**Background**

People who work or study at a desk want to ask a question aloud and hear the answer without picking up a phone. An online gift seller wants a mini cube AI voice companion for them. It is a palm-sized cube that listens, sends the speech over Wi-Fi to a server, speaks the answer and shows a face on a small square colour screen.

**Goals**

- At 1 m it hears the user, is heard, and its face can be read.
- It runs three hours away from the cable at a mean draw of 0.75 W. It charges and works from any 5 V USB-C supply.
- The user wakes it and sets the volume by feel. It can be switched off even when its program hangs.
- It still starts after six months in a warehouse.
- It looks like a small animal from the front and from behind, and shows no screws.

**Constraints**

- With everything that stands out, it is at most 55 mm wide, 60 mm high and 70 mm deep, and weighs at most 75 g.
- It survives a fall of 750 mm, from a desk to a hard floor.
- It accepts USB-C plugs with a body of up to 12.35 x 6.5 mm.
- It stands on a dry indoor desk, among household dust. Protection against water is not asked for.
- A repairer can open it and change the cell without breaking anything.
- Volume is 400 a year. Parts and work should stay below 35 dollars each, with no more than 1,000 dollars spent on tools beforehand.
- The maker is a small 3D-printing workshop. One person assembles the product at a bench with hand tools.

---

**What has to fit in the cube**

I start with energy. Three hours at 0.75 W is 2.25 Wh. A 500 mAh cell at 3.7 V holds 1.85 Wh and falls short. A 650 mAh pouch of 8 x 30 x 32 mm holds 2.4 Wh, which is 3.2 hours. Two such cells would last twice as long, but at 13.4 g each the second takes a 65 g product to 78 g, over the limit.

The other large parts are a 1.54 inch display with a panel of 33.7 x 31.5 x 1.9 mm, and a boxed speaker of 20 x 30 x 7 mm rated at 1.5 W. The speaker is the awkward one. Under the screen, facing the user, it needs 31.5 + 20 mm plus 3.5 mm of walls above and below. That is 58.5 mm, or 62 mm with a tuft of hair on top, against a limit of 60. Above or below the cell on the rear wall it makes the case about 56 mm tall and sends the sound away from the user. So it stands against one side wall, behind the board, and the cell lies on the rear wall beside it.

That fixes the body. In depth, the front unit takes 13.6 mm, a gap 0.4, the speaker 20, its end stops 3.8 and the rear wall 3.2, which makes 41 mm. In height, the board needs 41 mm of room, and each side adds a 1.1 mm skirt, a 0.2 mm gap and a 2.2 mm wall, which makes 48 mm.

For the animal I add a faceted tuft, 3.5 mm high, and a curled tail. The tuft is part of the shell. The tail would spoil the shell's print, so it is a piece of its own, glued with epoxy on a keyed peg.

**Printed or moulded**

A mould for a case with openings on several sides would by itself break the 1,000 dollar tool budget. I estimate a printed shell at about 6 dollars, with a mould drawing level only near 550 a year. At 400 I print. The material is PETG: it softens at a higher temperature than PLA, which matters beside a charger and a cell, and its snaps must spring back.

The shell prints on its rear wall with its mouth up, so the ribs rise from that wall and the speaker's hooks grow out of the side wall at 45 degrees. The tuft's rear flanks fall at about 45 degrees and need no support. The bezel prints face down, and the textured plate gives the visible face its grain. Foams and silicone rings are laser-cut from sheet, which needs no tool.

**Shutting it without a screw**

Long screws from behind would show. Instead the bezel carries display and board as one front unit, which slides into the shell until its 2 mm face plate meets a ledge. Two tongues, above and below, are 31 mm wide, 1.1 mm thick and free over 15.6 mm. Their barbs pass a wall that overlaps them by 0.7 mm. With the unit 0.2 mm off centre the worse tongue bends 0.9 mm, a strain of 1.5 x 1.1 x 0.9 / 15.6² = 0.6%. Taking 2,000 MPa for PETG, a lead-in of 22 degrees and a friction of 0.3, shutting takes about 6 N.

A sloped catch would open by pulling, but it could also open in a fall. I make the catches square, so no pull cams them out. Release then needs its own way in: four slits in the rear wall each take a 0.4 mm feeler blade that lifts the barbs, and a slot underneath takes a 4 mm blade that levers the unit out. Both catch faces print as bridges, whose strands sag, so I leave 0.3 mm of play.

**Screen, microphones and port**

The display lies between two foam frames, each 1 mm thick and squeezed to 0.7. The front one seals the 29 mm window, and together they take up a panel of 1.8 to 2.0 mm. The board follows directly behind, with all its parts on the rear side, and four 1.7 x 5 mm screws form their threads in the bezel.

Two microphones listen through holes in the face, 16.5 mm above and below the centre. A sealing ring of 4.2 mm there would land on the glass, so the ducts step out to 18.1 mm.

The USB-C socket sits in a cut-out of the board with its mouth 3.2 mm inside the case. The plug's body therefore has to enter the wall, and the window is 8 x 14.6 mm for a body of 6.5 x 12.35. The skirt behind it forms the floor of the recess, with a gap of about 1 mm round the socket.

The display's steel frame covers most of the board and would shadow a printed antenna. I take an ESP32-S3 module with an antenna socket and stick a flexible antenna under the upper tongue.

**Keys that a fall should not press**

The top has the tuft and the upper tongue, so the keys go into the side wall opposite the port. The volume keys are 8 mm apart and the wake key 21 mm from the nearer one, so a finger can tell them apart. One printed strip carries all three caps on spring arms, 4 x 0.8 mm. Two pins locate it and four prongs snap it in, without glue.

Each cap stands 0.3 mm proud and 0.3 mm off its switch. Pressed flush by a floor, it only just reaches the plunger as drawn. But the front unit's 0.2 mm of play and the board's 0.15 mm in its screw holes can add up to 0.35 mm, and the contact closes at 0.2, so the gap must grow before release. A finger goes 0.3 mm further, until the plunger bottoms. At 0.6 mm the arm adds about 0.25 N to the switch's 1.6 N.

That 1.85 N is nearly three times the companion's weight of 0.64 N, so the cube slides unless the user pinches it. The seller has yet to be asked whether that will do; if not, the keys must go on top, and tuft and tongue make way.

**Power and leads**

At its peak the board draws 1.15 A, and the cell charges at 0.28 A. Taken straight from the port that would be about 1.43 A, and some ports give only 0.5 A. So the charger feeds the board as well, holds the whole input to 0.5 A behind a 1.5 A fuse, and lets the cell cover the peaks with 1.15 - 0.5 = 0.65 A. On average the board takes 0.2 A, which leaves 0.3 A for charging; loud speech slows it. A USB-C source switches on only if it finds pull-down resistors, so each CC contact has one of 5.1 kilohms. The cell's plug is rated at 2 A. The speaker takes 0.55 A through a 1 A plug. The two plugs have different pole counts and cannot be swapped.

The wake key drives a separate on/off controller: held for 10 s, it switches off whatever the program does. Off, the drain is below 20 µA.

Five leads, 0.8 mm thick, sit in a printed fork on the rear wall. They are long enough to reach the front unit while it lies face down before the shell, and afterwards lie looped between board and cell.

**Putting it together**

The tail is glued in first. The speaker snaps behind two hooks, the key strip snaps in, and the cell, with a ribbon slung round it, is taped between two ribs. The front unit is built face down: foam, display, foam, microphone meshes and rings, board, screws, then the display's flex, antenna, speaker plug and, last, the cell plug. The front unit then slides into the shell with its mouth up. For repair, the ribs stop 14 mm short of the cell's far end. A jaw there can crush or pierce the soft pouch and set it alight, and a card from the mouth can't turn under a cell that lies flat on the rear wall. So the ribbon, 6 mm wide and of polyester, passes between cell and tape beyond the ribs, and its two ends lie on the cell's front. Pulled together toward the mouth, they must peel the cell off; whether they do so without bending the pouch has to be tried on a discharged cell. If it bends, the tape must be smaller.

**Check against the brief**

- Size: met. 48.3 mm wide over the keys (limit 55), 51.5 high over the tuft (60), 60.5 deep over the tail (70).
- Mass: met, at an estimated 65 g against 75 g. Bought parts are about 27.5 g of it.
- Hearing, loudness and reading the face at 1 m: to be tested.
- Three hours: to be tested. The nominal 3.2 hours leaves 7%, which a worn cell will lose; to keep three hours then, the draw must fall or the cell grow.
- Any 5 V USB-C supply: to be tested. The mean of 0.2 A for the board and 0.28 A for charging is 0.48 A, within the input's 0.5 A, and the cell adds the 0.65 A that the peaks lack. An empty cell cannot, so the program must hold back radio and loudness until it has charged, which isn't in the model yet. Starting on one has to be tested.
- Largest plug body: met in the window, with 0.5 mm or more round it as drawn, of which play at the catches takes up to 0.3. Not shown at its seated end: the skirt is only 0.25 mm away, and the board's play can take 0.15 of that, which leaves too little for printing errors. The socket must stand further out.
- Waking and volume by feel: to be tested. The caps stand only 0.3 mm proud, and the cube has to be held.
- Switching off a hung program: met, in 10 s.
- Six months in storage: to be tested. The circuit takes 20 µA x 4,380 h = 88 mAh of the 195 mAh in a cell shipped at 30%; the cell's own loss comes on top. If too little is left, the drain must be cut.
- Animal look: tuft and tail are there; buyers must judge. No screws show: met.
- Fall of 750 mm, or 0.48 J: to be tested. The tail is the weak spot. It prints standing on its peg, so bending near its root pulls its layers apart, and being glued it cannot simply be replaced. Should it break, it needs a thicker root or a tougher material.
- Dry desk and dust: foam frames seal window and speaker, and mesh covers microphones and diaphragm. The port, the gaps round the keys and the slits for opening the case stay open. To be tested.
- Opening and changing the cell: to be tested. The tongues print upright and so bend across their layers, and four blades at once are fiddly. If one person can't manage them, a holder for all four has to be added.
- Cost: not costed. Printing, sheet-cut seals and snaps serve it, and none of them needs a mould. Parts and work against 35 dollars, and tools against 1,000, have to be worked out before release.
- One person with hand tools: to be tried, with the board bought populated.

design.py (build123d, millimetres) builds the pieces and their assembly, and ends with product, the parts list, where each made piece names the folder of its shop programs. Its other words: bodies: what moves as one, the first standing still; joins: how the copies of a body hold; joints: a tree, each at 0 in the pose drawn; flexible: thin and springy; stops: copies that meet at the end of a range; followers: pushed along until they touch; cables: drawn only; order: each copy with the way it comes from, and how far; show: about six seconds of the product at work; limbs: a latch, tab or flap that bends as part of its piece; yearly: how many are made in a year; spec: the ratings, loads, sizes and flows of such a product; turn: leaves its place by turning. Part 1 of 2:

FILE: design.py
"""Mini cube AI voice companion: a printed case round a colour screen, a Wi-Fi voice board, a speaker and a cell.

X runs from the screen to the tail and the port looks toward -Y. Heights in the lists count from the middle of the case, those of the tuft from its top.
"""
from math import asin, cos, degrees, pi, radians, sin

from build123d import *


# Shell
SIZE = 48  # width and height
DEPTH = 41
EDGE_R = 6.5
MID = SIZE / 2
RIM = 1.6  # wall beside the bezel
WALL = 2.2
ROOM = MID - WALL  # half the cavity
REAR_WALL = 3.2  # carries the tail and the cell
BACK = DEPTH - REAR_WALL
BED_EDGE = 0.3
RIM_R = 0.5  # outer edge of the rim
PORT_X, PORT_W, PORT_H, PORT_R = 8.7, 8, 14.6, 1  # passes a USB-C plug body of 12.35 x 6.5
SLOTS, SLOT_X, SLOT_L, SLOT_H, SLOT_R, SLOT_PITCH = 7, 21.9, 12.8, 2.6, 1, 3.9

# Tuft: a faceted crest across the top, a round lock that falls forward from it, and a small lobe behind the lock
# Sections: y; along X the front foot, both edges of the ridge and the rear foot; height
# The rear flanks fall at about 45 degrees and print without support
CREST = [(7.7, 21.7, 22.1, 22.5, 23.1, 0.3), (4.6, 20.7, 22.2, 22.9, 25.4, 1.5), (1.8, 19.9, 22.4, 23.3, 27, 2.5),
         (-0.6, 19.6, 22.7, 23.7, 27.8, 3.1), (-3, 20, 23, 24, 28.1, 3.5)]
LOBE = [(-4.8, 22, 23, 24.2, 27.7, 2.9), (-6.6, 21.8, 22.5, 24.3, 27.2, 2.7), (-8.2, 21.8, 22.3, 24.3, 26.3, 1.9),
        (-9.3, 22.1, 22.5, 24.3, 25.4, 1.1), (-10.1, 22.8, 23.1, 24.1, 24.6, 0.3)]
LOCK_AT, LOCK_TURN, LOCK_L, LOCK_D, LOCK_SUNK = (22.2, -4.4), 33, 15.4, 8.2, 0.7  # an egg, its axis under the top
LOCK_BACK = 26.6  # it ends within the crest
TUFT_ROOT = 0.3  # the tuft starts inside the wall

# Tail
TAIL_Z = -17  # root on the rear wall
TAIL_SWING = 30  # toward the port side
TAIL_TIP = (19.8, 23)  # along the swing, up
TAIL_RISE, TAIL_EASE = 45, 9  # slope at the tip; how far the spine holds its heading at each end
ROOT_D = 9.5
NECK_D, TAIL_SECTIONS = 4.2, 11
TIP_D = 4.6
CURL_L, CURL_D, CURL_DROP = 3.6, 3.8, 18  # the tip turns back toward the case
PEG_D, PEG_FLAT, PEG_L, PEG_GAP = 8, 3.4, 5.5, 0.15
BOSS_D, BOSS_H = 11.4, 3.8

# Bezel
SEAM = 0.2
FACE_T = 2  # the face plate stops on the shell's ledge
WINDOW, WINDOW_R = 29, 1
HOLE, HOLE_R, HOLE_Y, HOLE_Z = 1.8, 0.3, 4, 16.5  # microphone inlets
DUCT, DUCT_FROM, DUCT_TO = 1.5, 1.5, 3.5  # the ducts step outward round the glass
DECK_X = 6.3
SKIRT_X, SKIRT_T = 13.6, 1.1
SKIRT_LEAD = 0.7  # gathers all the offset that the rim lets in
SKIRT = ROOM - SEAM  # half its outside
CHEEK_Y, CHEEK_T, CHEEK_H = -21, 1.2, 18  # the skirt is sunk behind the port: floor of the port recess
MOUTH_H, MOUTH_W = 11, 5.6  # its opening for the socket
LINTEL_T = 0.8  # backs the strip behind the opening against a plug that misses
BAY_H = 35.2  # the far side of the skirt is open for the keys and the flex
TONGUE_W, TONGUE_SLIT, TONGUE_X, TONGUE_TIP = 31, 1, 26.7, 0.5  # snap tongues
BARB_X, BARB_H, BARB_LAND = 22.5, 0.9, 0.45
BARB_PLAY = 0.3  # the bridged strands of both catch faces hang into it
GUSSETS, GUSSET_W = 4, 1  # each catch face is printed as bridges between these
GUSSET_YS = [(TONGUE_W - GUSSET_W) * (k / (GUSSETS - 1) - 0.5) for k in range(GUSSETS)]
RELEASE_PITCH, RELEASE_W, RELEASE_H = 15, 6, 0.6  # slits in the rear wall, two to a tongue: a 0.4 feeler blade in each lifts the barbs
PRY_Y, PRY_W, PRY_L, PRY_NOTCH_L, PRY_DEEP = -6, 5, 2.4, 1.4, 1.5  # in the bottom, for a 4 mm blade
PRY_AT = (FACE_T + PRY_L / 2, PRY_Y)
LEAD_IN = 0.4

# Display: 1.54 inch, 240 x 240, its ledge toward +Y
PANEL_W, PANEL_H, PANEL_T, GLASS_T = 33.7, 31.5, 1.9, 1.1
PANEL_X = 4.3
PANEL_Y = (PANEL_W - PANEL_H) / 2
PANEL_PLAY = 0.2
GASKET_T, GASKET_SET = 1, 0.7  # foam before and behind the panel, free and fitted; a panel of 1.8 to 2 squeezes both by 25 to 35%
RELIEF_H = 15  # the rear foam is open over the solder joints of the USB socket
FLEX_L, FLEX_W, FLEX_T, FLEX_R, FLEX_LOOP = 20, 4.5, 0.2, 1, 2.2  # 8 ways at 0.5; what the way to the connector doesn't take stands in a loop
FLEX_ROOT_W, FLEX_ROOT_L = 18, 3  # its wide end, bonded to the ledge
FLEX_X, FLEX_STUB = PANEL_X + 0.5, 0.5  # where it leaves the glass, and how far it runs before it bends
FLEX_END_T, FLEX_END_L = 0.3, 3  # stiffened end, as the FH34 connector takes it

# Main board: its X and Y are the case's Y and Z, and its parts face the rear
BOARD_W, BOARD_H, BOARD_T, BOARD_R = 39, 40.4, 1, 3
BOARD_X = PANEL_X + PANEL_T + GASKET_SET
PARTS_X = BOARD_X + BOARD_T
NOTCH_W, NOTCH_Y, NOTCH_R = 6, 18, 0.8  # for the flex
SCREWS = [(y, z) for y in (-16.5, 12.5) for z in (-17.8, 17.8)]
SCREW_D, SCREW_L, HEAD_D, HEAD_H = 1.7, 5, 3.2, 1.4
SCREW_HOLE, PILOT_D, PILOT_L, POST_D = 2, 1.35, 4.7, 3.6
MICS = [(HOLE_Y, z) for z in (-18.1, 18.1)]  # sound ports
MIC_PORT = 0.5
BOOT_D, BOOT_BORE, BOOT_T, BOOT_SET, MESH_T = 4.2, 1.5, 1.5, 1.2, 0.1
MESH_X = BOARD_X - BOOT_SET - MESH_T

# USB Type-C receptacle, 16 pins, mid mount
USB_W, USB_H, USB_L = 8.94, 3.26, 6.5
USB_SINK, USB_GAP, USB_CUT_R = 1, 0.15, 0.5  # it lies in a cut-out of the board
USB_IN_W, USB_IN_H, USB_IN_L = 8.34, 2.56, 6.2
USB_TONGUE_W, USB_TONGUE_T, USB_TONGUE_BACK = 6.69, 0.7, 1.5
USB_Y = CHEEK_Y + 0.2  # the body of a seated plug stands 0.45 off the mouth, and so clear of the recess's floor
USB_LEGS, USB_LEG_Z, USB_SLOT = [(2.6, 1.2), (6, 1.4)], 5.62, 0.6  # behind the mouth, slot length
USB_LEG_T, USB_LEG_L = 0.28, 0.9
USB_LUG = (0.3, 1.2, 0.8)  # locks the insert in the shell
USB_AXIS = USB_H / 2 - USB_SINK  # above the board
USB_X = PARTS_X + USB_AXIS

# Keys in the far wall: three caps on the spring arms of one strip. Each cap stands square over its switch, which alone ends its stroke
KEYS = {"wake": 14.5, "volume up": -6.5, "volume down": -14.5}
SWITCH_W, SWITCH_H, SWITCH_REAR, SWITCH_FRONT = 4.5, 3.3, 1.35, 1.2
SWITCH_PEG_PITCH, SWITCH_PEG_D, SWITCH_PEG_L, SWITCH_PEG_HOLE = 4.25, 0.7, 0.5, 0.9  # guide pegs take the push off the solder
PLUNGER_D, PLUNGER_TIP, PLUNGER_AXIS = 2, 2.05, 1.63
PLUNGER_TRAVEL = 0.3  # the contact closes at 0.2
PLUNGER_TIP_D = 1.6
PLUNGER_PROUD = 0.4  # past the board's edge
SWITCH_Y = BOARD_W / 2 + PLUNGER_PROUD - PLUNGER_TIP
CAP_D, CAP_GAP, CAP_PLAY = 5, 0.4, 0.3
CAP_PROUD = CAP_PLAY  # pressed flush by a fall, a key has only just reached its plunger
CAP_X = PARTS_X + PLUNGER_AXIS
HEEL_X = PARTS_X + 0.5  # behind the board, so that a key pressed home stays clear of its edge
ARM_Y = SWITCH_Y + PLUNGER_TIP + CAP_PLAY  # inner face of the strip
ARM_X, ARM_W, ARM_T = 23, 4, 0.8  # root and section of an arm
SPINE_W, PIN_Z, PIN_D, PIN_L, PIN_GAP, PIN_SLOT = 6, 10, 2.4, 1.1, 0.15, 1  # two pins set the strip on the wall
SPINE_X, SPINE_L = ARM_X + SPINE_W / 2, 2 * KEYS["wake"] + ARM_W
PINS = [(SPINE_X, z) for z in (-PIN_Z, PIN_Z)]
PRONG_L, PRONG_T, PRONG_H, PRONG_GAP, PRONG_WEB = 11.4, 1, 1.4, 0.8, 2  # each end of the spine has a prong forward and one rearward
PRONG_Z = SPINE_L / 2 + PRONG_GAP + PRONG_T  # outer face
LIP_L, LIP_T, LIP_GRIP, LIP_LAND, LIP_LEAD = 1.4, 1.4, 0.5, 0.2, 0.8  # the prongs snap behind four lips of the shell
LIP_XS = (2 * SPINE_X - BACK, BACK - LIP_L)
KEY_SWING = degrees(asin((CAP_PLAY + PLUNGER_TRAVEL) / (ARM_X - CAP_X + PLUNGER_TIP_D / 2)))

# Other parts on the board
RADIO_AT = (1.3, 5)
RADIO_W, RADIO_L, RADIO_T, RADIO_H = 18, 19.2, 0.8, 3.2  # ESP32-S3-WROOM-1U
UFL_AT, UFL_D, UFL_H = (6, 7.14), 2, 1.25  # U.FL socket on the module
UFL_Y, UFL_Z = RADIO_AT[0] + UFL_AT[0], RADIO_AT[1] + UFL_AT[1]
LATCH_Y, LATCH_W, LATCH_L, LATCH_H, LATCH_SLOT, LATCH_GRIP = 13.5, 6, 3.2, 1, 0.55, 2  # flex connector
CELL_SOCKET_AT, SPEAKER_SOCKET_AT = (-4.6, -16.3), (10.6, -9.6)
SH_PITCH, SH_DEPTH, SH_OFFSET, SH_H, SH_FLOOR, SH_MATED = 1, 2.9, 0.45, 4.25, 1, 6.3  # JST SH and Molex Pico-Clasp, top entry
SH_NOSE, SH_KEY, SH_GRIP = 1.9, 0.4, 0.02

# Speaker, cell and antenna
SPEAKER_W, SPEAKER_H, SPEAKER_T, SPEAKER_R = 20, 30, 7, 1.5
SPEAKER_PLAY = 0.4  # to the end of the skirt, which keeps it against its stops
SPEAKER_X = SKIRT_X + SPEAKER_PLAY + SPEAKER_W / 2
CONE_W, CONE_H, CONE_OFF, CONE_SUNK, GUARD_T = 11.5, 24, 1.5, 1, 0.2
SEAL_T, SEAL_SET, SEAL_WEB = 1.5, 1, 1.5  # free and fitted
SPEAKER_Y = -ROOM + SEAL_SET
HOOK_W, HOOK_T, HOOK_GAP, HOOK_GRIP, HOOK_HEAD, HOOK_LAND = 9, 0.9, 0.15, 0.5, 1.3, 0.2  # the speaker snaps in square to the wall
STOP_PITCH = 20
CELL_L, CELL_W, CELL_T, CELL_TAB = 32, 30, 8, 4
CELL_AT = (3.7, 4.5)
CELL_GAP, RIB_T, RIB_H, RIB_LEAD = 0.6, 1.6, 6, 0.8
RIB_L = 18  # beyond the ribs a ribbon peels the cell off its tape
RIBBON_W, RIBBON_T, RIBBON_AT, RIBBON_PART = 6, 0.1, 6, 6  # slung round the cell, past its middle; its ends lie on the front, this far apart
PAD_SIZE, PAD_T = 24, 1
CELL_X = BACK - PAD_T - CELL_T
AERIAL_X, AERIAL_W, AERIAL_L, AERIAL_T = 18, 9, 26, 0.2  # under the upper tongue, so that its lead stays within the front unit
LEAD_D = 0.8
CLIP_X, CLIP_W, CLIP_NOSE, CLIP_MOUTH, CLIP_SLOT, CLIP_L = 22.5, 5, 1.2, 0.6, 1, 4.6  # a fork that holds five leads in the middle of the case
CLIP_Z = CELL_AT[1] - CELL_W / 2 - CELL_GAP - RIB_LEAD - RIB_T / 2

ON_BASE = (Align.CENTER, Align.CENTER, Align.MIN)


def station(x):
    """The plane across the case at x: its X is the case's Y, its Y the case's Z."""
    return Plane.YZ.offset(x)


def side(y):
    """The plane along the case at y: its X is the case's X, its Y the case's Z, and it looks toward -Y."""
    return Plane.XZ.offset(-y)


def square(half, mode=Mode.ADD):
    """The case's outline, drawn in to that half width."""
    return RectangleRounded(2 * half, 2 * half, EDGE_R - (MID - half), mode=mode)


def gussets(x, z):
    """Section of the gussets ahead of both barbs, or of their reliefs."""
    with BuildSketch() as section:
        with BuildLine():
            Polyline((x - BARB_H, z), (x, z), (x, z + BARB_H), close=True)
        make_face()
        mirror(about=Plane.XZ)
    return section.sketch


def panel_frame():
    """The rim of the display, round its picture."""
    with BuildSketch() as frame:
        with Locations((PANEL_Y, 0)):
            RectangleRounded(PANEL_W, PANEL_H, 0.5)
        RectangleRounded(WINDOW, WINDOW, WINDOW_R, mode=Mode.SUBTRACT)
    return frame.sketch


def peg_outline(gap):
    with BuildSketch() as outline:
        Circle(PEG_D / 2 + gap)
        with Locations((0, -PEG_FLAT - gap - PEG_D / 2)):
            Rectangle(2 * PEG_D, PEG_D, mode=Mode.SUBTRACT)
    return outline.sketch


def tuft():
    with BuildPart() as hair:
        # Lock
        lie = Plane((*LOCK_AT, MID - LOCK_SUNK)).rotated((0, 0, LOCK_TURN))
        with BuildSketch(lie):
            Ellipse(LOCK_L / 2, LOCK_D / 2)
            split(bisect_by=Plane.XZ)
        revolve(axis=Axis(lie.origin, lie.x_dir))
        split(bisect_by=Plane((LOCK_BACK, 0, MID), z_dir=(-1, 0, -1)))
        split(bisect_by=Plane.XY.offset(MID - TUFT_ROOT))
        # Crest, the saddle after its peak, and lobe
        for sections in (CREST, (CREST[-1], LOBE[0]), LOBE):
            for y, front, ridge_front, ridge_rear, rear, height in sections:
                with BuildSketch(side(y)):
                    with BuildLine():
                        Polyline((front, MID - TUFT_ROOT), (ridge_front, MID + height), (ridge_rear, MID + height), (rear, MID - TUFT_ROOT), close=True)
                    make_face()
            loft()
    return hair.part


def make_shell():
    with BuildPart() as shell:
        with BuildSketch(station(0)):
            square(MID)
        extrude(amount=DEPTH)
        chamfer(shell.faces().sort_by(Axis.X)[-1].edges(), BED_EDGE)
        fillet(shell.faces().sort_by(Axis.X)[0].edges(), RIM_R)
        add(tuft())
        with BuildSketch(station(0)):
            square(ROOM)
        extrude(amount=BACK, mode=Mode.SUBTRACT)
        # Seat of the bezel
        with BuildSketch(station(0)):
            square(MID - RIM)
        extrude(amount=FACE_T, mode=Mode.SUBTRACT)
        # Port window and sound slots
        with BuildSketch(side(-ROOM)):
            with Locations((PORT_X, 0)):
                RectangleRounded(PORT_W, PORT_H, PORT_R)
            with Locations((SLOT_X, 0)), GridLocations(0, SLOT_PITCH, 1, SLOTS):
                RectangleRounded(SLOT_L, SLOT_H, SLOT_R)
        extrude(amount=WALL, mode=Mode.SUBTRACT)
        # Key holes with a lead-in, and a blind hole and slot for the pins of the strip
        with Locations(side(ROOM)), Locations(*[(CAP_X, z) for z in KEYS.values()]):
            CounterSinkHole(CAP_D / 2 + CAP_GAP, CAP_D / 2 + CAP_GAP + BED_EDGE, WALL, 90)
        with BuildSketch(side(ROOM)):
            with Locations(PINS[0]):
                Circle(PIN_D / 2 + PIN_GAP)
            with Locations(PINS[1]):
                SlotCenterToCenter(PIN_SLOT, PIN_D + 2 * PIN_GAP, rotation=90)
        extrude(amount=-PIN_L - PIN_GAP, mode=Mode.SUBTRACT)
        # Lips for the prongs of the strip: two stand on the rear wall, two grow from the corners at 45 degrees
        lip_z, lip_y = PRONG_Z - LIP_GRIP, ARM_Y - LIP_T
        for x in LIP_XS:
            with BuildPart():
                with BuildSketch(station(x)):
                    with BuildLine():
                        Polyline((ARM_Y, ROOM), (ARM_Y, lip_z), (ARM_Y - LIP_LAND, lip_z), (lip_y, lip_z + LIP_LEAD), (lip_y, ROOM), close=True)
                    make_face()
                extrude(amount=BACK - x)
                split(bisect_by=Plane((x + LIP_L, 0, lip_z), z_dir=(-1, 0, 1)))
                mirror(about=Plane.XY)
        # Slot through which a blade levers the front unit out
        with BuildSketch(Plane.XY.offset(-MID)):
            with Locations(PRY_AT):
                Rectangle(PRY_L, PRY_W)
        extrude(amount=WALL, mode=Mode.SUBTRACT)
        # Grooves for the snap barbs, and reliefs for their gussets
        catch_x, floor = BARB_X - BARB_PLAY, SKIRT + BARB_H + SEAM
        with BuildSketch(side(0)):
            with BuildLine():
                Polyline((catch_x, ROOM), (catch_x, floor), (TONGUE_X - BARB_H, floor), (TONGUE_X, ROOM), close=True)
            make_face()
            mirror(about=Plane.XZ)
        extrude(amount=TONGUE_W / 2 + LEAD_IN, both=True, mode=Mode.SUBTRACT)
        with BuildSketch(*[side(y) for y in GUSSET_YS]):
            add(gussets(catch_x, ROOM))
        extrude(amount=GUSSET_W / 2 + LEAD_IN, both=True, mode=Mode.SUBTRACT)
        # Two hooks that hold the speaker on its gasket; they bend along the layers and rise from the wall at 45 degrees
        catch_y, hook_in = SPEAKER_Y + SPEAKER_T, SPEAKER_H / 2 + HOOK_GAP
        tip_y, barb_in = catch_y + HOOK_HEAD, SPEAKER_H / 2 - HOOK_GRIP
        hook_x = SPEAKER_X - (HOOK_W + HOOK_HEAD) / 2
        with BuildSketch(station(hook_x)):
            with BuildLine():
                Polyline((-ROOM, hook_in), (catch_y, hook_in), (catch_y, barb_in), (catch_y + HOOK_LAND, barb_in), (tip_y, hook_in + HOOK_GAP),
                         (tip_y, hook_in + HOOK_T), (-ROOM, hook_in + HOOK_T), close=True)
            make_face()
            mirror(about=Plane.XZ)
        extrude(amount=BACK - hook_x)
        with BuildSketch(Plane.XY):
            with BuildLine():
                Polyline((hook_x + HOOK_W, tip_y), (hook_x + HOOK_W + tip_y + ROOM, -ROOM), (BACK, -ROOM), (BACK, tip_y), close=True)
            make_face()
        extrude(amount=hook_in + HOOK_T, both=True, mode=Mode.SUBTRACT)
        # End stops of the speaker
        with BuildSketch(station(SPEAKER_X + SPEAKER_W / 2)):
            with Locations((-ROOM, STOP_PITCH / 2), (-ROOM, -STOP_PITCH / 2)):
                Rectangle(catch_y + ROOM, RIB_T, align=(Align.MIN, Align.CENTER))
        extrude(amount=BACK - SPEAKER_X - SPEAKER_W / 2)
        # Ribs below and above the cell, each with a lead-in
        with BuildSketch(side(CELL_AT[0] - CELL_L / 2)):
            for way, thick in ((-1, RIB_T), (1, WALL)):
                face, top = CELL_AT[1] + way * (CELL_W / 2 + CELL_GAP), BACK - RIB_H
                with BuildLine():
                    Polyline((BACK, face), (top + RIB_LEAD, face), (top, face + way * RIB_LEAD), (top, face + way * thick), (BACK, face + way * thick), close=True)
                make_face()
        extrude(amount=RIB_L, dir=(0, 1, 0))
        # Where the speaker passes on its way to the hooks, the lower rib ends level with the stops
        with BuildSketch(station(SPEAKER_X + SPEAKER_W / 2)):
            with Locations((-CLIP_W / 2, 0)):
                Rectangle((CELL_L - CLIP_W) / 2 - CELL_AT[0], SPEAKER_H, align=(Align.MAX, Align.CENTER))
        extrude(amount=-RIB_H, mode=Mode.SUBTRACT)
        # Slits that lead a blade along the wall to each barb
        with BuildSketch(station(DEPTH)):
            with GridLocations(RELEASE_PITCH, 2 * ROOM - RELEASE_H, 2, 2):
                Rectangle(RELEASE_W, RELEASE_H)
        extrude(amount=-REAR_WALL - RIB_H, mode=Mode.SUBTRACT)
        # Fork for the leads
        with BuildSketch(Plane.XY.offset(CLIP_Z)):
            with Locations((CLIP_X, 0)):
                Rectangle(BACK - CLIP_X, CLIP_W, align=(Align.MIN, Align.CENTER))
                Rectangle(2 * CLIP_L, CLIP_MOUTH, mode=Mode.SUBTRACT)
                Rectangle(CLIP_NOSE, CLIP_NOSE, rotation=45, mode=Mode.SUBTRACT)
            with Locations((CLIP_X + CLIP_NOSE + CLIP_L / 2, 0)):
                SlotOverall(CLIP_L, CLIP_SLOT, mode=Mode.SUBTRACT)
        extrude(amount=RIB_T / 2, both=True)
        # Socket of the tail
        with BuildSketch(station(BACK)):
            with Locations((0, TAIL_Z)):
                Circle(BOSS_D / 2)
        extrude(amount=-BOSS_H)
        with BuildSketch(station(DEPTH)):
            with Locations((0, TAIL_Z)):
                add(peg_outline(PEG_GAP))
        extrude(amount=-PEG_L - 2 * PEG_GAP, mode=Mode.SUBTRACT)
        chamfer(shell.faces().sort_by(Axis.X)[-1].inner_wires().sort_by(SortBy.LENGTH)[-1].edges(), BED_EDGE)
    return shell.part


def make_tail():
    along, up = Vector(cos(radians(TAIL_SWING)), -sin(radians(TAIL_SWING)), 0), Vector(0, 0, 1)
    tip = along * TAIL_TIP[0] + up * TAIL_TIP[1]
    rise = along * cos(radians(TAIL_RISE)) + up * sin(radians(TAIL_RISE))
    curl = -along * cos(radians(CURL_DROP)) - up * sin(radians(CURL_DROP))
    with BuildLine() as spine:
        Bezier((0, 0, 0), (TAIL_EASE, 0, 0), tip - rise * TAIL_EASE, tip)
    with BuildPart() as tail:
        for k in range(TAIL_SECTIONS):
            share = k / (TAIL_SECTIONS - 1)
            heading = spine.line % share
            with BuildSketch(Plane(spine.line @ share, x_dir=heading.cross(heading.cross(up)), z_dir=heading)):
                Circle((NECK_D + (ROOT_D - NECK_D) * (1 - share) ** 2) / 2)
        loft()
        # The curled tip: a drop, with its thick end on the spine
        lean = (TIP_D - CURL_D) / 2 / CURL_L
        flank = Vector(lean, (1 - lean**2) ** 0.5)
        with BuildSketch(Plane(tip, x_dir=curl, z_dir=along.cross(up))):
            with BuildLine():
                RadiusArc((-TIP_D / 2, 0), flank * (TIP_D / 2), TIP_D / 2)
                Line(flank * (TIP_D / 2), Vector(CURL_L, 0) + flank * (CURL_D / 2))
                RadiusArc(Vector(CURL_L, 0) + flank * (CURL_D / 2), (CURL_L + CURL_D / 2, 0), CURL_D / 2)
                Line((CURL_L + CURL_D / 2, 0), (-TIP_D / 2, 0))
            make_face()
        revolve(axis=Axis(tip, curl))
        # Keyed peg
        with BuildSketch(station(0)):
            add(peg_outline(0))
        extrude(amount=-PEG_L)
        chamfer(tail.faces().sort_by(Axis.X)[0].edges(), BED_EDGE)
    return tail.part


def make_bezel():
    inner = SKIRT - SKIRT_T
    with BuildPart() as bezel:
        with BuildSketch(station(0)):
            square(MID - RIM - SEAM)
        extrude(amount=FACE_T)
        # Body and skirt, sunk behind the port
        with BuildSketch(station(FACE_T)):
            square(SKIRT)
        extrude(amount=SKIRT_X - FACE_T)
        chamfer(bezel.faces().sort_by(Axis.X)[-1].edges(), SKIRT_LEAD)
        with BuildSketch(station(FACE_T)):
            with Locations((CHEEK_Y, 0)):
                Rectangle(WALL, CHEEK_H, align=(Align.MAX, Align.CENTER))
        extrude(amount=SKIRT_X, mode=Mode.SUBTRACT)
        with BuildSketch(station(DECK_X)):
            with Locations(((inner + CHEEK_Y + CHEEK_T) / 2, 0)):
                RectangleRounded(inner - CHEEK_Y - CHEEK_T, 2 * inner, BOARD_R)
        extrude(amount=SKIRT_X, mode=Mode.SUBTRACT)
        # Snap tongues above and below
        with BuildSketch(side(0)):
            with BuildLine():
                Polyline((DECK_X, inner), (DECK_X, SKIRT), (BARB_X, SKIRT), (BARB_X, SKIRT + BARB_H), (BARB_X + BARB_LAND, SKIRT + BARB_H),
                         (TONGUE_X, inner + TONGUE_TIP), (TONGUE_X, inner), close=True)
            make_face()
            mirror(about=Plane.XZ)
        extrude(amount=TONGUE_W / 2, both=True)
        with BuildSketch(*[side(y) for y in GUSSET_YS]):
            add(gussets(BARB_X, SKIRT))
        extrude(amount=GUSSET_W / 2, both=True)
        with BuildSketch(station(BOARD_X)):
            with GridLocations(TONGUE_W + TONGUE_SLIT, 2 * SKIRT, 2, 2):
                Rectangle(TONGUE_SLIT, 2 * SKIRT_T)
        extrude(amount=SKIRT_X, mode=Mode.SUBTRACT)
        # Posts of the board
        with BuildSketch(station(DECK_X)):
            with Locations(*SCREWS):
                Circle(POST_D / 2)
        extrude(amount=BOARD_X - DECK_X)
        with Locations(station(BOARD_X)), Locations(*SCREWS):
            CounterSinkHole(PILOT_D / 2, SCREW_HOLE / 2, PILOT_L, 90)
        # Window, and behind it the pocket of the display, a way for its flex and the bay of the keys
        with BuildSketch(station(0)):
            RectangleRounded(WINDOW, WINDOW, WINDOW_R)
        extrude(amount=DECK_X, mode=Mode.SUBTRACT)
        with BuildSketch(station(PANEL_X - GASKET_SET)):
            with Locations((PANEL_Y, 0)):
                Rectangle(PANEL_W + 2 * PANEL_PLAY, PANEL_H + 2 * PANEL_PLAY)
            Rectangle(inner, FLEX_ROOT_W + 2, align=(Align.MIN, Align.CENTER))
            with Locations((BOARD_W / 2, 0)):
                Rectangle(MID, BAY_H, align=(Align.MIN, Align.CENTER))
        extrude(amount=SKIRT_X, mode=Mode.SUBTRACT)
        for x, play in ((DECK_X - LEAD_IN, PANEL_PLAY), (DECK_X, PANEL_PLAY + LEAD_IN / 2)):
            with BuildSketch(station(x)):
                with Locations((PANEL_Y, 0)):
                    Rectangle(PANEL_W + 2 * play, PANEL_H + 2 * play)
        loft(mode=Mode.SUBTRACT)
        # Microphone inlets, their ducts and the pockets of the boots
        for y, z in MICS:
            way = z / abs(z)
            with BuildSketch(station(0)):
                with Locations((y, way * HOLE_Z)):
                    RectangleRounded(HOLE, HOLE, HOLE_R)
            extrude(amount=DUCT_FROM, mode=Mode.SUBTRACT)
            for x, at, size in ((DUCT_FROM, way * HOLE_Z, HOLE), (DUCT_TO, z, DUCT), (MESH_X, z, DUCT)):
                with BuildSketch(station(x)):
                    with Locations((y, at)):
                        RectangleRounded(size, size, HOLE_R)
            loft(ruled=True, mode=Mode.SUBTRACT)
            with BuildSketch(station(MESH_X)):
                with Locations((y, z - way * BOOT_D / 4)):
                    SlotCenterToCenter(BOOT_D / 2, BOOT_D + 2 * PANEL_PLAY, rotation=90)
            extrude(amount=DECK_X, mode=Mode.SUBTRACT)
        # Opening for the USB socket
        with BuildSketch(side(CHEEK_Y + CHEEK_T)):
            with Locations((USB_X, 0)):
                Rectangle(MOUTH_W, MOUTH_H)
        extrude(amount=CHEEK_T, mode=Mode.SUBTRACT)
        # Rib behind that opening
        foot_x, foot_y = USB_X + MOUTH_W / 2, CHEEK_Y + CHEEK_T
        with BuildSketch(Plane.XY):
            with BuildLine():
                Polyline((foot_x, foot_y), (SKIRT_X, foot_y), (SKIRT_X, foot_y + LINTEL_T), (foot_x + LINTEL_T, foot_y + LINTEL_T), close=True)
            make_face()
        extrude(amount=CHEEK_H / 2 + WALL, both=True)
        # Notch for the tip of the blade
        with BuildSketch(Plane.XY.offset(-SKIRT)):
            with Locations(PRY_AT):
                Rectangle(PRY_NOTCH_L, PRY_W)
        extrude(amount=PRY_DEEP, mode=Mode.SUBTRACT)
    return bezel.part


def make_key_strip():
    """It lies as in the case, and the finger presses toward -Y.."""
    with BuildPart() as strip:
        # Caps
        with BuildSketch(side(ARM_Y)):
            with Locations(*[(CAP_X, z) for z in KEYS.values()]):
                Circle(CAP_D / 2)
        extrude(amount=ARM_Y - MID - CAP_PROUD)
        chamfer(strip.edges().group_by(Axis.Y)[-1], BED_EDGE)
        # Spring arms
        with BuildSketch(side(ARM_Y)):
            with Locations(*[(CAP_X, z) for z in KEYS.values()]):
                Rectangle(ARM_X - CAP_X, ARM_W, align=(Align.MIN, Align.CENTER))
        extrude(amount=-ARM_T)
        # Spine and its pins
        with BuildSketch(side(ARM_Y)):
            with Locations((SPINE_X, 0)):
                Rectangle(SPINE_W, SPINE_L)
        extrude(amount=ARM_Y - ROOM)
        with BuildSketch(side(ROOM)):
            with Locations(*PINS):
                Circle(PIN_D / 2)
        extrude(amount=-PIN_L)
        chamfer(strip.edges(Select.LAST).group_by(Axis.Y)[-1], BED_EDGE)
        # Prongs, with round roots: they bend along the layers, and a blade pushes them off their lips
        with BuildSketch(side(ARM_Y)):
            with Locations((SPINE_X, PRONG_Z - PRONG_T / 2)):
                Rectangle(2 * PRONG_L, PRONG_T)
            with Locations((SPINE_X, (SPINE_L + PRONG_GAP) / 2)):
                Rectangle(PRONG_WEB + PRONG_GAP, PRONG_GAP)
                with GridLocations(PRONG_WEB + PRONG_GAP, 0, 2, 1):
                    Circle(PRONG_GAP / 2, mode=Mode.SUBTRACT)
            mirror(about=Plane.XZ)
        extrude(amount=-PRONG_H)
        edges = strip.edges().filter_by(Axis.X).group_by(Axis.Z)
        chamfer([edges[end].sort_by(Axis.Y)[-1] for end in (0, -1)], BED_EDGE)
        # Ramp ahead of the heels: it clears the board, and leads the keys over the plungers as the case is shut
        with BuildSketch(Plane.XY):
            with BuildLine():
                Polyline((HEEL_X, ARM_Y), (HEEL_X - CAP_D, ARM_Y + CAP_D), (HEEL_X - CAP_D, ARM_Y), close=True)
            make_face()
        extrude(amount=MID, both=True, mode=Mode.SUBTRACT)
    return strip.part


def make_display_gasket():
    with BuildPart() as gasket:
        with BuildSketch():
            add(panel_frame())
        extrude(amount=GASKET_T)
    return gasket.part


def make_display_pad():
    """It carries the panel by its rim, clear of the board.."""
    with BuildPart() as pad:
        with BuildSketch():
            add(panel_frame())
            Rectangle(PANEL_W, RELIEF_H, align=(Align.MAX, Align.CENTER), mode=Mode.SUBTRACT)
        extrude(amount=GASKET_T)
    return pad.part


def make_microphone_boot():
    with BuildPart() as boot:
        with BuildSketch():
            Circle(BOOT_D / 2)
            Circle(BOOT_BORE / 2, mode=Mode.SUBTRACT)
        extrude(amount=BOOT_T)
    return boot.part


def make_speaker_gasket():
    with BuildPart() as gasket:
        with BuildSketch():
            RectangleRounded(SPEAKER_W, SPEAKER_H, SPEAKER_R)
            RectangleRounded(SPEAKER_W - 2 * SEAL_WEB, SPEAKER_H - 2 * SEAL_WEB, SLOT_R, mode=Mode.SUBTRACT)
        extrude(amount=SEAL_T)
    return gasket.part


def make_cell_pad():
    with BuildPart() as pad:
        with BuildSketch():
            RectangleRounded(PAD_SIZE, PAD_SIZE, 2)
        extrude(amount=PAD_T)
    return pad.part


def board_outline():
    with BuildSketch() as outline:
        RectangleRounded(BOARD_W, BOARD_H, BOARD_R)
        with Locations((NOTCH_Y, 0)):
            RectangleRounded(NOTCH_W, NOTCH_W, NOTCH_R, align=(Align.MIN, Align.CENTER), mode=Mode.SUBTRACT)
        with Locations((USB_Y + USB_L + USB_GAP, 0)):
            RectangleRounded(USB_L, USB_W + 2 * USB_GAP, USB_CUT_R, align=(Align.MAX, Align.CENTER), mode=Mode.SUBTRACT)
    return outline.sketch


def make_main_board():
    with BuildPart() as board:
        with BuildSketch():
            add(board_outline())
            with Locations(*SCREWS):
                Circle(SCREW_HOLE / 2, mode=Mode.SUBTRACT)
            with Locations(*MICS):
                Circle(MIC_PORT / 2, mode=Mode.SUBTRACT)
            for behind, length in USB_LEGS:
                with Locations((USB_Y + behind, 0)), GridLocations(0, 2 * USB_LEG_Z, 1, 2):
                    SlotOverall(length, USB_SLOT, mode=Mode.SUBTRACT)
            with Locations(*[(SWITCH_Y, z) for z in KEYS.values()]), GridLocations(0, SWITCH_PEG_PITCH, 1, 2):
                Circle(SWITCH_PEG_HOLE / 2, mode=Mode.SUBTRACT)
        extrude(amount=BOARD_T)
    return board.part


# Bought parts. Those on the board stand on z = 0, turned as they lie on it. Contacts and insides are left out

def make_display_glass():
    with BuildPart() as glass:
        Box(PANEL_W, PANEL_H, GLASS_T, align=ON_BASE)
    return glass.part


def make_display_backlight():
    with BuildPart() as backlight:
        Box(PANEL_W, PANEL_H, PANEL_T - GLASS_T, align=ON_BASE)
    return backlight.part


def make_display_flex():
    """It leaves the glass at the origin, toward +X, rises through the board's notch and loops down into its connector."""
    rise_x = FLEX_STUB + FLEX_R
    end_x, end_z = LATCH_Y + LATCH_L / 2 - LATCH_GRIP - PANEL_Y - PANEL_W / 2, PARTS_X + LATCH_SLOT - FLEX_X
    fall_x, saved = rise_x - FLEX_LOOP, (2 - pi / 2) * FLEX_R  # what each bend cuts off its corner
    top = (FLEX_L + 4 * saved - 2 * rise_x + end_x + end_z) / 2
    root_z = FLEX_ROOT_L + saved - rise_x
    with BuildPart() as flex:
        for width, way in ((FLEX_ROOT_W, [(rise_x, root_z)]), (FLEX_W, [(rise_x, top), (fall_x, top), (fall_x, end_z), (end_x, end_z)])):
            with BuildLine(Plane.XZ) as path:
                FilletPolyline((0, 0), (rise_x, 0), *way, radius=FLEX_R)
            with BuildSketch(Plane.YZ):
                Rectangle(width, FLEX_T)
            sweep(path=path.line)
        with Locations((end_x, 0, end_z)):
            Box(FLEX_END_L, FLEX_W, FLEX_END_T, align=(Align.MIN, Align.CENTER, Align.CENTER))
    return flex.part


def make_flex_connector():
    with BuildPart() as connector:
        Box(LATCH_L, LATCH_W, LATCH_H, align=ON_BASE)
        chamfer(connector.edges().filter_by(Axis.Y).group_by(Axis.Z)[-1].sort_by(Axis.X)[0], 0.3)  # the latch
        with Locations((LATCH_L / 2, 0, LATCH_SLOT)):
            Box(2 * LATCH_GRIP, FLEX_W, FLEX_END_T, mode=Mode.SUBTRACT)
    return connector.part


def make_microphone_mesh():
    with BuildPart() as mesh:
        Cylinder(BOOT_D / 2, MESH_T, align=ON_BASE)
    return mesh.part


def make_usb_shell():
    """The mouth lies at x = 0 and looks toward -X."""
    with BuildPart() as shell:
        with BuildSketch(Plane.YZ):
            with Locations((0, USB_AXIS)):
                RectangleRounded(USB_W, USB_H, 1.5)
        extrude(amount=USB_L)
        for behind, length in USB_LEGS:
            with Locations((behind, 0, 0)):
                Box(length - 0.4, 2 * USB_LEG_Z + USB_LEG_T, USB_LEG_T, align=ON_BASE)
            with Locations((behind, 0, -USB_LEG_L)), GridLocations(0, 2 * USB_LEG_Z, 1, 2):
                Box(length - 0.4, USB_LEG_T, USB_LEG_L, align=ON_BASE)
        with BuildSketch(Plane.YZ):
            with Locations((0, USB_AXIS)):
                RectangleRounded(USB_IN_W, USB_IN_H, 1.2)
        extrude(amount=USB_L, mode=Mode.SUBTRACT)
        with Locations((USB_L - USB_LUG[0] / 2, 0, USB_AXIS + USB_H / 2)), GridLocations(0, USB_W / 2, 1, 2):
            Box(*USB_LUG, mode=Mode.SUBTRACT)
    return shell.part


def make_usb_tongue():
    with BuildPart() as tongue:
        with BuildSketch(Plane.YZ.offset(USB_IN_L)):
            with Locations((0, USB_AXIS)):
                RectangleRounded(USB_IN_W, USB_IN_H, 1.2)
        extrude(amount=USB_L - USB_IN_L)
        with BuildSketch(Plane.YZ.offset(USB_TONGUE_BACK)):
            with Locations((0, USB_AXIS)):
                RectangleRounded(USB_TONGUE_W, USB_TONGUE_T, 0.2)
        extrude(amount=USB_IN_L - USB_TONGUE_BACK)
        with Locations((USB_L - USB_LUG[0] / 2, 0, USB_AXIS + (USB_H - USB_LUG[2]) / 2)), GridLocations(0, USB_W / 2, 1, 2):
            Box(*USB_LUG)
    return tongue.part


def make_switch_body():
    with BuildPart() as body:
        with Locations((-SWITCH_REAR, 0, 0)):
            Box(SWITCH_REAR + SWITCH_FRONT, SWITCH_W, SWITCH_H, align=(Align.MIN, Align.CENTER, Align.MIN))
        with Locations((0, 0, -SWITCH_PEG_L)), GridLocations(0, SWITCH_PEG_PITCH, 1, 2):
            Cylinder(SWITCH_PEG_D / 2, SWITCH_PEG_L, align=ON_BASE)
        with BuildSketch(Plane.YZ.offset(-PLUNGER_TRAVEL)):
            with Locations((0, PLUNGER_AXIS)):
                Circle(PLUNGER_D / 2 + 0.05)
        extrude(amount=PLUNGER_TIP, mode=Mode.SUBTRACT)
    return body.part


def make_switch_plunger():
    with BuildPart() as plunger:
        with BuildSketch(Plane.YZ):
            with Locations((0, PLUNGER_AXIS)):
                Circle(PLUNGER_D / 2)
        extrude(amount=PLUNGER_TIP)
        chamfer(plunger.faces().sort_by(Axis.X)[-1].edges(), (PLUNGER_D - PLUNGER_TIP_D) / 2)
    return plunger.part


def make_radio_module():
    with BuildPart() as module:
        Box(RADIO_W, RADIO_L, RADIO_T, align=ON_BASE)
        with GridLocations(RADIO_W, 1.27, 2, 14):
            Cylinder(0.28, RADIO_T, align=ON_BASE, mode=Mode.SUBTRACT)  # castellated pads
        with Locations((0, -RADIO_L / 2)), GridLocations(1.27, 0, 12, 1):
            Cylinder(0.28, RADIO_T, align=ON_BASE, mode=Mode.SUBTRACT)
    return module.part


def make_radio_shield():
    with BuildPart() as shield:
        with BuildSketch():
            RectangleRounded(RADIO_W - 2.3, RADIO_L - 1.7, 0.5)
            with Locations((UFL_AT[0] - 2.4, UFL_AT[1] - 2.4)):
                Rectangle(6, 6, align=(Align.MIN, Align.MIN), mode=Mode.SUBTRACT)
        extrude(amount=RADIO_H - RADIO_T)
    return shield.part


def make_antenna_socket():
    with BuildPart() as socket:
        Box(2.6, 2.6, 0.35, align=ON_BASE)
        Cylinder(UFL_D / 2, UFL_H, align=ON_BASE)
    return socket.part


def make_antenna_plug():
    """Its lead leaves toward +X."""
    with BuildPart() as plug:
        with Locations((0, 0, 0.4)):
            Cylinder(UFL_D / 2 + 0.3, 1.9, align=ON_BASE)
        with Locations((0, 0, 1.7)):
            Box(3, 1.4, 1.2, align=(Align.MIN, Align.CENTER, Align.CENTER))
        Cylinder(UFL_D / 2, UFL_H, align=ON_BASE, mode=Mode.SUBTRACT)
    return plug.part


def make_antenna():
    with BuildPart() as antenna:
        with BuildSketch():
            RectangleRounded(AERIAL_W, AERIAL_L, 1)
        extrude(amount=AERIAL_T)
        Box(2, 3, 1.2, align=ON_BASE)  # solder joint of the lead
    return antenna.part


def plug_nose(poles, grip=0):
    """Section of a lead's plug; the groove lets it in one way only."""
    with BuildSketch() as nose:
        with Locations((0, SH_OFFSET)):
            Rectangle((poles + 1) * SH_PITCH + grip, SH_NOSE + grip)
        with Locations((0, SH_OFFSET + SH_NOSE / 2)):
            Rectangle(SH_PITCH, 2 * SH_KEY, mode=Mode.SUBTRACT)
    return nose.sketch


def lead_socket(poles):
    with BuildPart() as socket:
        with Locations((0, SH_OFFSET)):
            Box((poles + 2) * SH_PITCH, SH_DEPTH, SH_H, align=ON_BASE)
        with BuildSketch(Plane.XY.offset(SH_FLOOR)):
            add(plug_nose(poles))
        extrude(amount=SH_H, mode=Mode.SUBTRACT)
    return socket.part


def lead_plug(poles):
    with BuildPart() as plug:
        with BuildSketch(Plane.XY.offset(SH_FLOOR)):
            add(plug_nose(poles, SH_GRIP))
        extrude(amount=SH_MATED - SH_FLOOR)
        with Locations((0, SH_OFFSET, SH_MATED - 1.2)):
            Box((poles + 2) * SH_PITCH, SH_DEPTH - 0.1, 1.2, align=ON_BASE)  # finger grip
    return plug.part


def make_cell_socket():
    return lead_socket(3)


def make_cell_plug():
    return lead_plug(3)


def make_speaker_socket():
    return lead_socket(2)


def make_speaker_plug():
    return lead_plug(2)


def make_speaker_box():
    """Its face lies on z = 0, and the sound goes toward +Z."""
    with BuildPart() as box:
        with BuildSketch():
            RectangleRounded(SPEAKER_W, SPEAKER_H, SPEAKER_R)
        extrude(amount=-SPEAKER_T)
        with BuildSketch():
            with Locations((CONE_OFF, 0)):
                RectangleRounded(CONE_W, CONE_H, 2)
        extrude(amount=-CONE_SUNK, mode=Mode.SUBTRACT)
    return box.part


def make_speaker_diaphragm():
    with BuildPart() as diaphragm:
        with BuildSketch(Plane.XY.offset(-CONE_SUNK)):
            with Locations((CONE_OFF, 0)):
                RectangleRounded(CONE_W, CONE_H, 2)
        extrude(amount=0.2)
        with BuildSketch(Plane.XY.offset(-CONE_SUNK)):
            with Locations((CONE_OFF, 0)):
                SlotOverall(CONE_H - 4, CONE_W - 4, rotation=90)
        extrude(amount=0.5)
        chamfer(diaphragm.faces().sort_by(Axis.Z)[-1].edges(), 0.25)
    return diaphragm.part


def make_speaker_mesh():
    with BuildPart() as mesh:
        with BuildSketch():
            with Locations((CONE_OFF, 0)):
                RectangleRounded(CONE_W, CONE_H, 2)
        extrude(amount=-GUARD_T)
    return mesh.part


def make_cell():
    """A flat side lies on z = 0; the protection board follows at +X."""
    with BuildPart() as cell:
        with Locations((-CELL_TAB / 2, 0, 0)):
            Box(CELL_L - CELL_TAB, CELL_W, CELL_T, align=ON_BASE)
        fillet(cell.edges().filter_by(Axis.X), CELL_T * 0.3)
        chamfer(cell.faces().sort_by(Axis.X)[0].edges(), 0.4)
    return cell.part


def make_cell_protection():
    with BuildPart() as tape:
        with Locations(((CELL_L - CELL_TAB) / 2, 0, CELL_T / 2)):
            Box(CELL_TAB, CELL_W - 2, CELL_T - 2)
        fillet(tape.edges().filter_by(Axis.Y).group_by(Axis.X)[-1], 1)
    return tape.part


def make_cell_ribbon():
    """It lies round the cell, pressed into the pad behind, and stands on z = 0 as the cell does."""
    with BuildPart() as ribbon:
        with BuildSketch(Plane.YZ):
            with Locations((0, CELL_T / 2)):
                RectangleRounded(CELL_W + 2 * RIBBON_T, CELL_T + 2 * RIBBON_T, CELL_T * 0.3 + RIBBON_T)
                RectangleRounded(CELL_W, CELL_T, CELL_T * 0.3, mode=Mode.SUBTRACT)
            Rectangle(RIBBON_PART, CELL_T, mode=Mode.SUBTRACT)
        extrude(amount=RIBBON_W / 2, both=True)
    return ribbon.part


def make_board_screw():
    with BuildPart() as screw:
        with BuildSketch(Plane.XZ):
            with BuildLine():
                Polyline((0, -SCREW_L), (0.15, -SCREW_L), (SCREW_D / 2, 0.8 * SCREW_D - SCREW_L), (SCREW_D / 2, 0), (HEAD_D / 2, 0),
                         (HEAD_D / 2, 0.8), (1.1, HEAD_H), (0, HEAD_H), close=True)
            make_face()
        revolve(axis=Axis.Z)
        with Locations((0, 0, HEAD_H)), PolarLocations(0, 2, angular_range=180):
            Box(1.7, 0.4, 1.4, mode=Mode.SUBTRACT)  # cross recess
    return screw.part


def across(x, y=0, z=0, turn=0):
    """The place of a piece that lies across the case, its Z toward the rear."""
    return Location((x, y, MID + z)) * Location(Plane.YZ) * Location((0, 0, 0), (0, 0, turn))


def on_wall(x, y):
    """The place of a piece that lies along a side wall, its Z toward -Y."""
    return Location((x, y, MID), (90, 0, 0))

if __name__ == "__main__":
    switch_body, switch_plunger = make_switch_body(), make_switch_plunger()
    boot, mesh, screw = make_microphone_boot(), make_microphone_mesh(), make_board_screw()
    assembly = Compound(children=[
        Location((0, 0, MID)) * make_shell(),  # Shell-1
        Location((DEPTH, 0, MID + TAIL_Z)) * make_tail(),  # Tail-1
        Location((0, 0, MID)) * make_bezel(),  # Bezel-1
        Location((0, 0, MID)) * make_key_strip(),  # Key strip-1
        across(PANEL_X - GASKET_T) * make_display_gasket(),  # Display gasket-1
        across(PANEL_X, PANEL_Y) * make_display_glass(),  # Display glass-1
        across(PANEL_X + GLASS_T, PANEL_Y) * make_display_backlight(),  # Display backlight-1
        across(FLEX_X, PANEL_Y + PANEL_W / 2) * make_display_flex(),  # Display flex-1
        across(PANEL_X + PANEL_T) * make_display_pad(),  # Display pad-1
        *[across(MESH_X, *at) * mesh for at in MICS],  # Microphone mesh
        *[across(MESH_X + MESH_T, *at) * boot for at in MICS],  # Microphone boot
        across(BOARD_X) * make_main_board(),  # Main board-1
        *[across(PARTS_X, *at) * screw for at in SCREWS],  # Board screw
        across(PARTS_X, USB_Y) * make_usb_shell(),  # USB socket-1
        across(PARTS_X, USB_Y) * make_usb_tongue(),  # USB tongue-1
        *[across(PARTS_X, SWITCH_Y, z) * switch_body for z in KEYS.values()],  # Switch body
        *[across(PARTS_X, SWITCH_Y, z) * switch_plunger for z in KEYS.values()],  # Switch plunger
        across(PARTS_X, *RADIO_AT) * make_radio_module(),  # Radio module-1
        across(PARTS_X + RADIO_T, *RADIO_AT) * make_radio_shield(),  # Radio shield-1
        across(PARTS_X + RADIO_T, UFL_Y, UFL_Z) * make_antenna_socket(),  # Antenna socket-1
        across(PARTS_X + RADIO_T, UFL_Y, UFL_Z) * make_antenna_plug(),  # Antenna plug-1
        across(PARTS_X, LATCH_Y) * make_flex_connector(),  # Flex connector-1
        across(PARTS_X, *CELL_SOCKET_AT) * make_cell_socket(),  # Cell socket-1
        across(PARTS_X, *CELL_SOCKET_AT) * make_cell_plug(),  # Cell plug-1
        across(PARTS_X, *SPEAKER_SOCKET_AT, -90) * make_speaker_socket(),  # Speaker socket-1
        across(PARTS_X, *SPEAKER_SOCKET_AT, -90) * make_speaker_plug(),  # Speaker plug-1
        on_wall(SPEAKER_X, SPEAKER_Y) * make_speaker_box(),  # Speaker-1
        on_wall(SPEAKER_X, SPEAKER_Y) * make_speaker_diaphragm(),  # Speaker diaphragm-1
        on_wall(SPEAKER_X, SPEAKER_Y) * make_speaker_mesh(),  # Speaker mesh-1
        on_wall(SPEAKER_X, SPEAKER_Y) * make_speaker_gasket(),  # Speaker gasket-1
        across(BACK - PAD_T, CELL_AT[0] - CELL_TAB / 2, CELL_AT[1]) * make_cell_pad(),  # Cell pad-1
        across(CELL_X, *CELL_AT) * make_cell(),  # Cell-1
        across(CELL_X, *CELL_AT) * make_cell_protection(),  # Cell protection-1
        across(CELL_X, CELL_AT[0] + RIBBON_AT, CELL_AT[1]) * make_cell_ribbon(),  # Cell ribbon-1
        Location((AERIAL_X, 0, MID + SKIRT - SKIRT_T), (180, 0, 0)) * make_antenna(),  # Antenna-1
    ])


def lead(finish, *points):
    """A lead through points (x, y, height from the middle of the case), each with its heading if it has one."""
    return {"d": LEAD_D, "finish": finish, "through": [["case", [x, y, MID + z], *heading] for x, y, z, *heading in points]}


def copies(name, count):
    return [f"{name}-{k + 1}" for k in range(count)]


CASE = "#262529 plastic"
DISPLAY = "1.54 inch IPS display 240 x 240, ST7789, 3.3 V, LED backlight 40 mA, 33.7 x 31.5 x 1.9, 8-way flex 20 long"
USB = "USB-C receptacle, 16 pins, mid mount, sunk 1.0"
SWITCH = "side-push tactile switch SKRTLAE010, 4.5 x 3.4 x 3.3, surface mount with guide pegs, 1.6 N"
RADIO = "Wi-Fi module ESP32-S3-WROOM-1U-N16R8, 3.3 V"
SPEAKER = "boxed speaker 20 x 30 x 7, 8 ohm, 1.5 W, with steel mesh and 100 mm lead"
CELL = "lithium polymer pouch cell 803030, 3.7 V, 0.65 Ah, with protection board, 10 k thermistor and 130 mm lead of AWG 28"
PLUG_X = PARTS_X + SH_MATED
REAR, FRONT, DOWN = [1, 0, 0], [-1, 0, 0], [0, 0, -1]
IN_CLIP = [CLIP_X + CLIP_NOSE + CLIP_L * (k + 0.5) / 5 for k in range(5)]
SOLDERED = ["USB socket-1", *copies("Switch body", 3), "Radio module-1", "Flex connector-1", "Cell socket-1", "Speaker socket-1"]

product = {
    "name": "Mini cube AI voice companion",
    "yearly": 400,
    "pieces": {
        "Shell": {"folder": "shell", "material": "PETG", "finish": CASE},
        "Tail": {"folder": "tail", "material": "PETG", "finish": CASE},
        "Bezel": {"folder": "bezel", "material": "PETG", "finish": CASE},
        "Key strip": {"folder": "key_strip", "material": "PETG", "finish": CASE},
        "Display gasket": {"folder": "display_gasket", "material": "foam", "finish": "black foam"},
        "Display pad": {"folder": "display_pad", "material": "foam", "finish": "black foam"},
        "Microphone boot": {"folder": "microphone_boot", "material": "silicone", "finish": "black rubber"},
        "Speaker gasket": {"folder": "speaker_gasket", "material": "foam", "finish": "black foam"},
        "Cell pad": {"folder": "cell_pad", "material": "foam", "finish": "grey foam"},
        "Main board": {"folder": "main_board", "material": "FR4", "finish": "black"},
        "Board screw": {"bought": f"TAPPING {SCREW_D}x{SCREW_L}"},
        "Display glass": {"bought": DISPLAY, "material": "glass", "finish": "#030304 plastic", "grams": 2.5},
        "Display backlight": {"bought": DISPLAY, "material": "acrylic light guide in a steel frame", "finish": "stainless steel", "grams": 1.9},
        "Display flex": {"bought": DISPLAY, "material": "polyimide", "finish": "#c8861e plastic", "grams": 0.05, "flexible": True},
        "Microphone mesh": {"bought": "self-adhesive acoustic mesh disc 4.2", "material": "polyester fabric", "finish": "black", "grams": 0.002},
        "USB socket": {"bought": USB, "material": "stainless steel", "finish": "nickel", "grams": 0.5},
        "USB tongue": {"bought": USB, "material": "LCP with copper alloy contacts", "finish": "black plastic", "grams": 0.2},
        "Switch body": {"bought": SWITCH, "material": "pa6", "finish": "white plastic", "grams": 0.08},
        "Switch plunger": {"bought": SWITCH, "material": "pom", "finish": "black plastic", "grams": 0.01},
        "Radio module": {"bought": RADIO, "material": "FR4", "finish": "black", "grams": 1.1},
        "Radio shield": {"bought": RADIO, "material": "nickel silver", "finish": "nickel", "grams": 1.2},
        "Antenna socket": {"bought": RADIO, "material": "brass", "finish": "gold", "grams": 0.02},
        "Antenna plug": {"bought": "U.FL plug on the antenna's coaxial lead", "material": "brass", "finish": "gold", "grams": 0.05},
        "Antenna": {"bought": "self-adhesive 2.4 GHz flexible antenna 26 x 9, with 40 mm coaxial lead", "material": "polyimide", "finish": "black", "grams": 0.3},
        "Flex connector": {"bought": "flex connector FH34SRJ-8S-0.5SH, 8 ways, 0.5 A", "material": "LCP", "finish": "#d8cfb4 plastic", "grams": 0.03},
        "Cell socket": {"bought": "Molex Pico-Clasp socket 501331-0307, 3 poles, 2 A", "material": "pa6", "finish": "#e8e0c8 plastic", "grams": 0.08},
        "Cell plug": {"bought": "Molex Pico-Clasp plug 501330-0300, 3 poles, 2 A", "material": "PBT", "finish": "white plastic", "grams": 0.05},
        "Speaker socket": {"bought": "JST SH socket BM02B-SRSS-TB, 2 poles, 1 A", "material": "pa6", "finish": "#e8e0c8 plastic", "grams": 0.07},
        "Speaker plug": {"bought": "JST SH plug SHR-02V-S-B, 2 poles, 1 A", "material": "PBT", "finish": "white plastic", "grams": 0.04},
        "Speaker": {"bought": SPEAKER, "material": "ABS box with magnet and coil", "finish": "#3c3c40 plastic", "grams": 5.5},
        "Speaker diaphragm": {"bought": SPEAKER, "material": "polyester film", "finish": "#101012 plastic", "grams": 0.05},
        "Speaker mesh": {"bought": SPEAKER, "material": "woven stainless steel", "finish": "#0c0c0e paint", "grams": 0.15},
        "Cell": {"bought": CELL, "material": "cell in aluminium foil", "finish": "aluminium", "grams": 12.5},
        "Cell protection": {"bought": CELL, "material": "polyimide tape over a board", "finish": "yellow", "grams": 0.9},
        "Cell ribbon": {"bought": "polyester ribbon 6 x 0.1, cut to 66", "material": "polyester film", "finish": "white plastic", "grams": 0.05, "flexible": True},
    },
    "bodies": {
        "case": ["Shell-1"],
        **{f"{key} plunger": [plunger] for key, plunger in zip(KEYS, copies("Switch plunger", 3))},
    },
    "joins": [
        ["Tail-1", "Shell-1", "glue"],  # epoxy, on peg and shoulder
        ["Bezel-1", "Shell-1", "snap"],
        ["Speaker-1", "Shell-1", "snap"],
        ["Key strip-1", "Shell-1", "snap"],
        # Pads, antenna, gaskets and meshes are self-adhesive
        ["Cell pad-1", "Shell-1", "glue"],
        ["Cell-1", "Cell pad-1", "glue"],
        ["Cell protection-1", "Cell-1", "glue"],  # taped on by the cell's maker
        ["Cell ribbon-1", "Cell pad-1", "glue"],
        ["Antenna-1", "Bezel-1", "glue"],
        ["Speaker gasket-1", "Speaker-1", "glue"],
        ["Display gasket-1", "Bezel-1", "glue"],
        ["Display gasket-1", "Display glass-1", "glue"],
        ["Display pad-1", "Display backlight-1", "glue"],
        *[[mesh, "Bezel-1", "glue"] for mesh in copies("Microphone mesh", 2)],
        *[[part, "Main board-1", "solder"] for part in SOLDERED],
        # The plugs hold by the springs of their contacts and pull off by hand; a latch holds the flex
        *[[f"{name} plug-1", f"{name} socket-1", "press"] for name in ("Antenna", "Cell", "Speaker")],
    ],
    "limbs": [{"name": key, "of": "Key strip-1", "box": [[CAP_X - CAP_D, ARM_Y - 1, z - (CAP_D + CAP_GAP) / 2], [ARM_X, MID + 1, z + (CAP_D + CAP_GAP) / 2]],
               "at": [ARM_X, ARM_Y + ARM_T / 2, MID + z], "axis": [0, 0, 1], "range": [0, KEY_SWING]} for key, z in KEYS.items()],
    "joints": [{"name": f"{key} click", "type": "slide", "on": "case", "moves": f"{key} plunger", "at": [PARTS_X + PLUNGER_AXIS, SWITCH_Y, MID + z],
                "axis": [0, -1, 0], "range": [0, PLUNGER_TRAVEL]} for key, z in KEYS.items()],
    # A key's stroke ends where its plunger bottoms in the switch, so that it clicks wherever the board's edge was routed
    "stops": [{"joint": f"{key} click", "at": PLUNGER_TRAVEL, "between": [plunger, body]}
              for key, plunger, body in zip(KEYS, copies("Switch plunger", 3), copies("Switch body", 3))],
    # The switch's dome pushes the plunger back out, and the arm the cap
    "followers": [{"joint": f"{key} click", "between": [plunger, key], "toward": -1} for key, plunger in zip(KEYS, copies("Switch plunger", 3))],
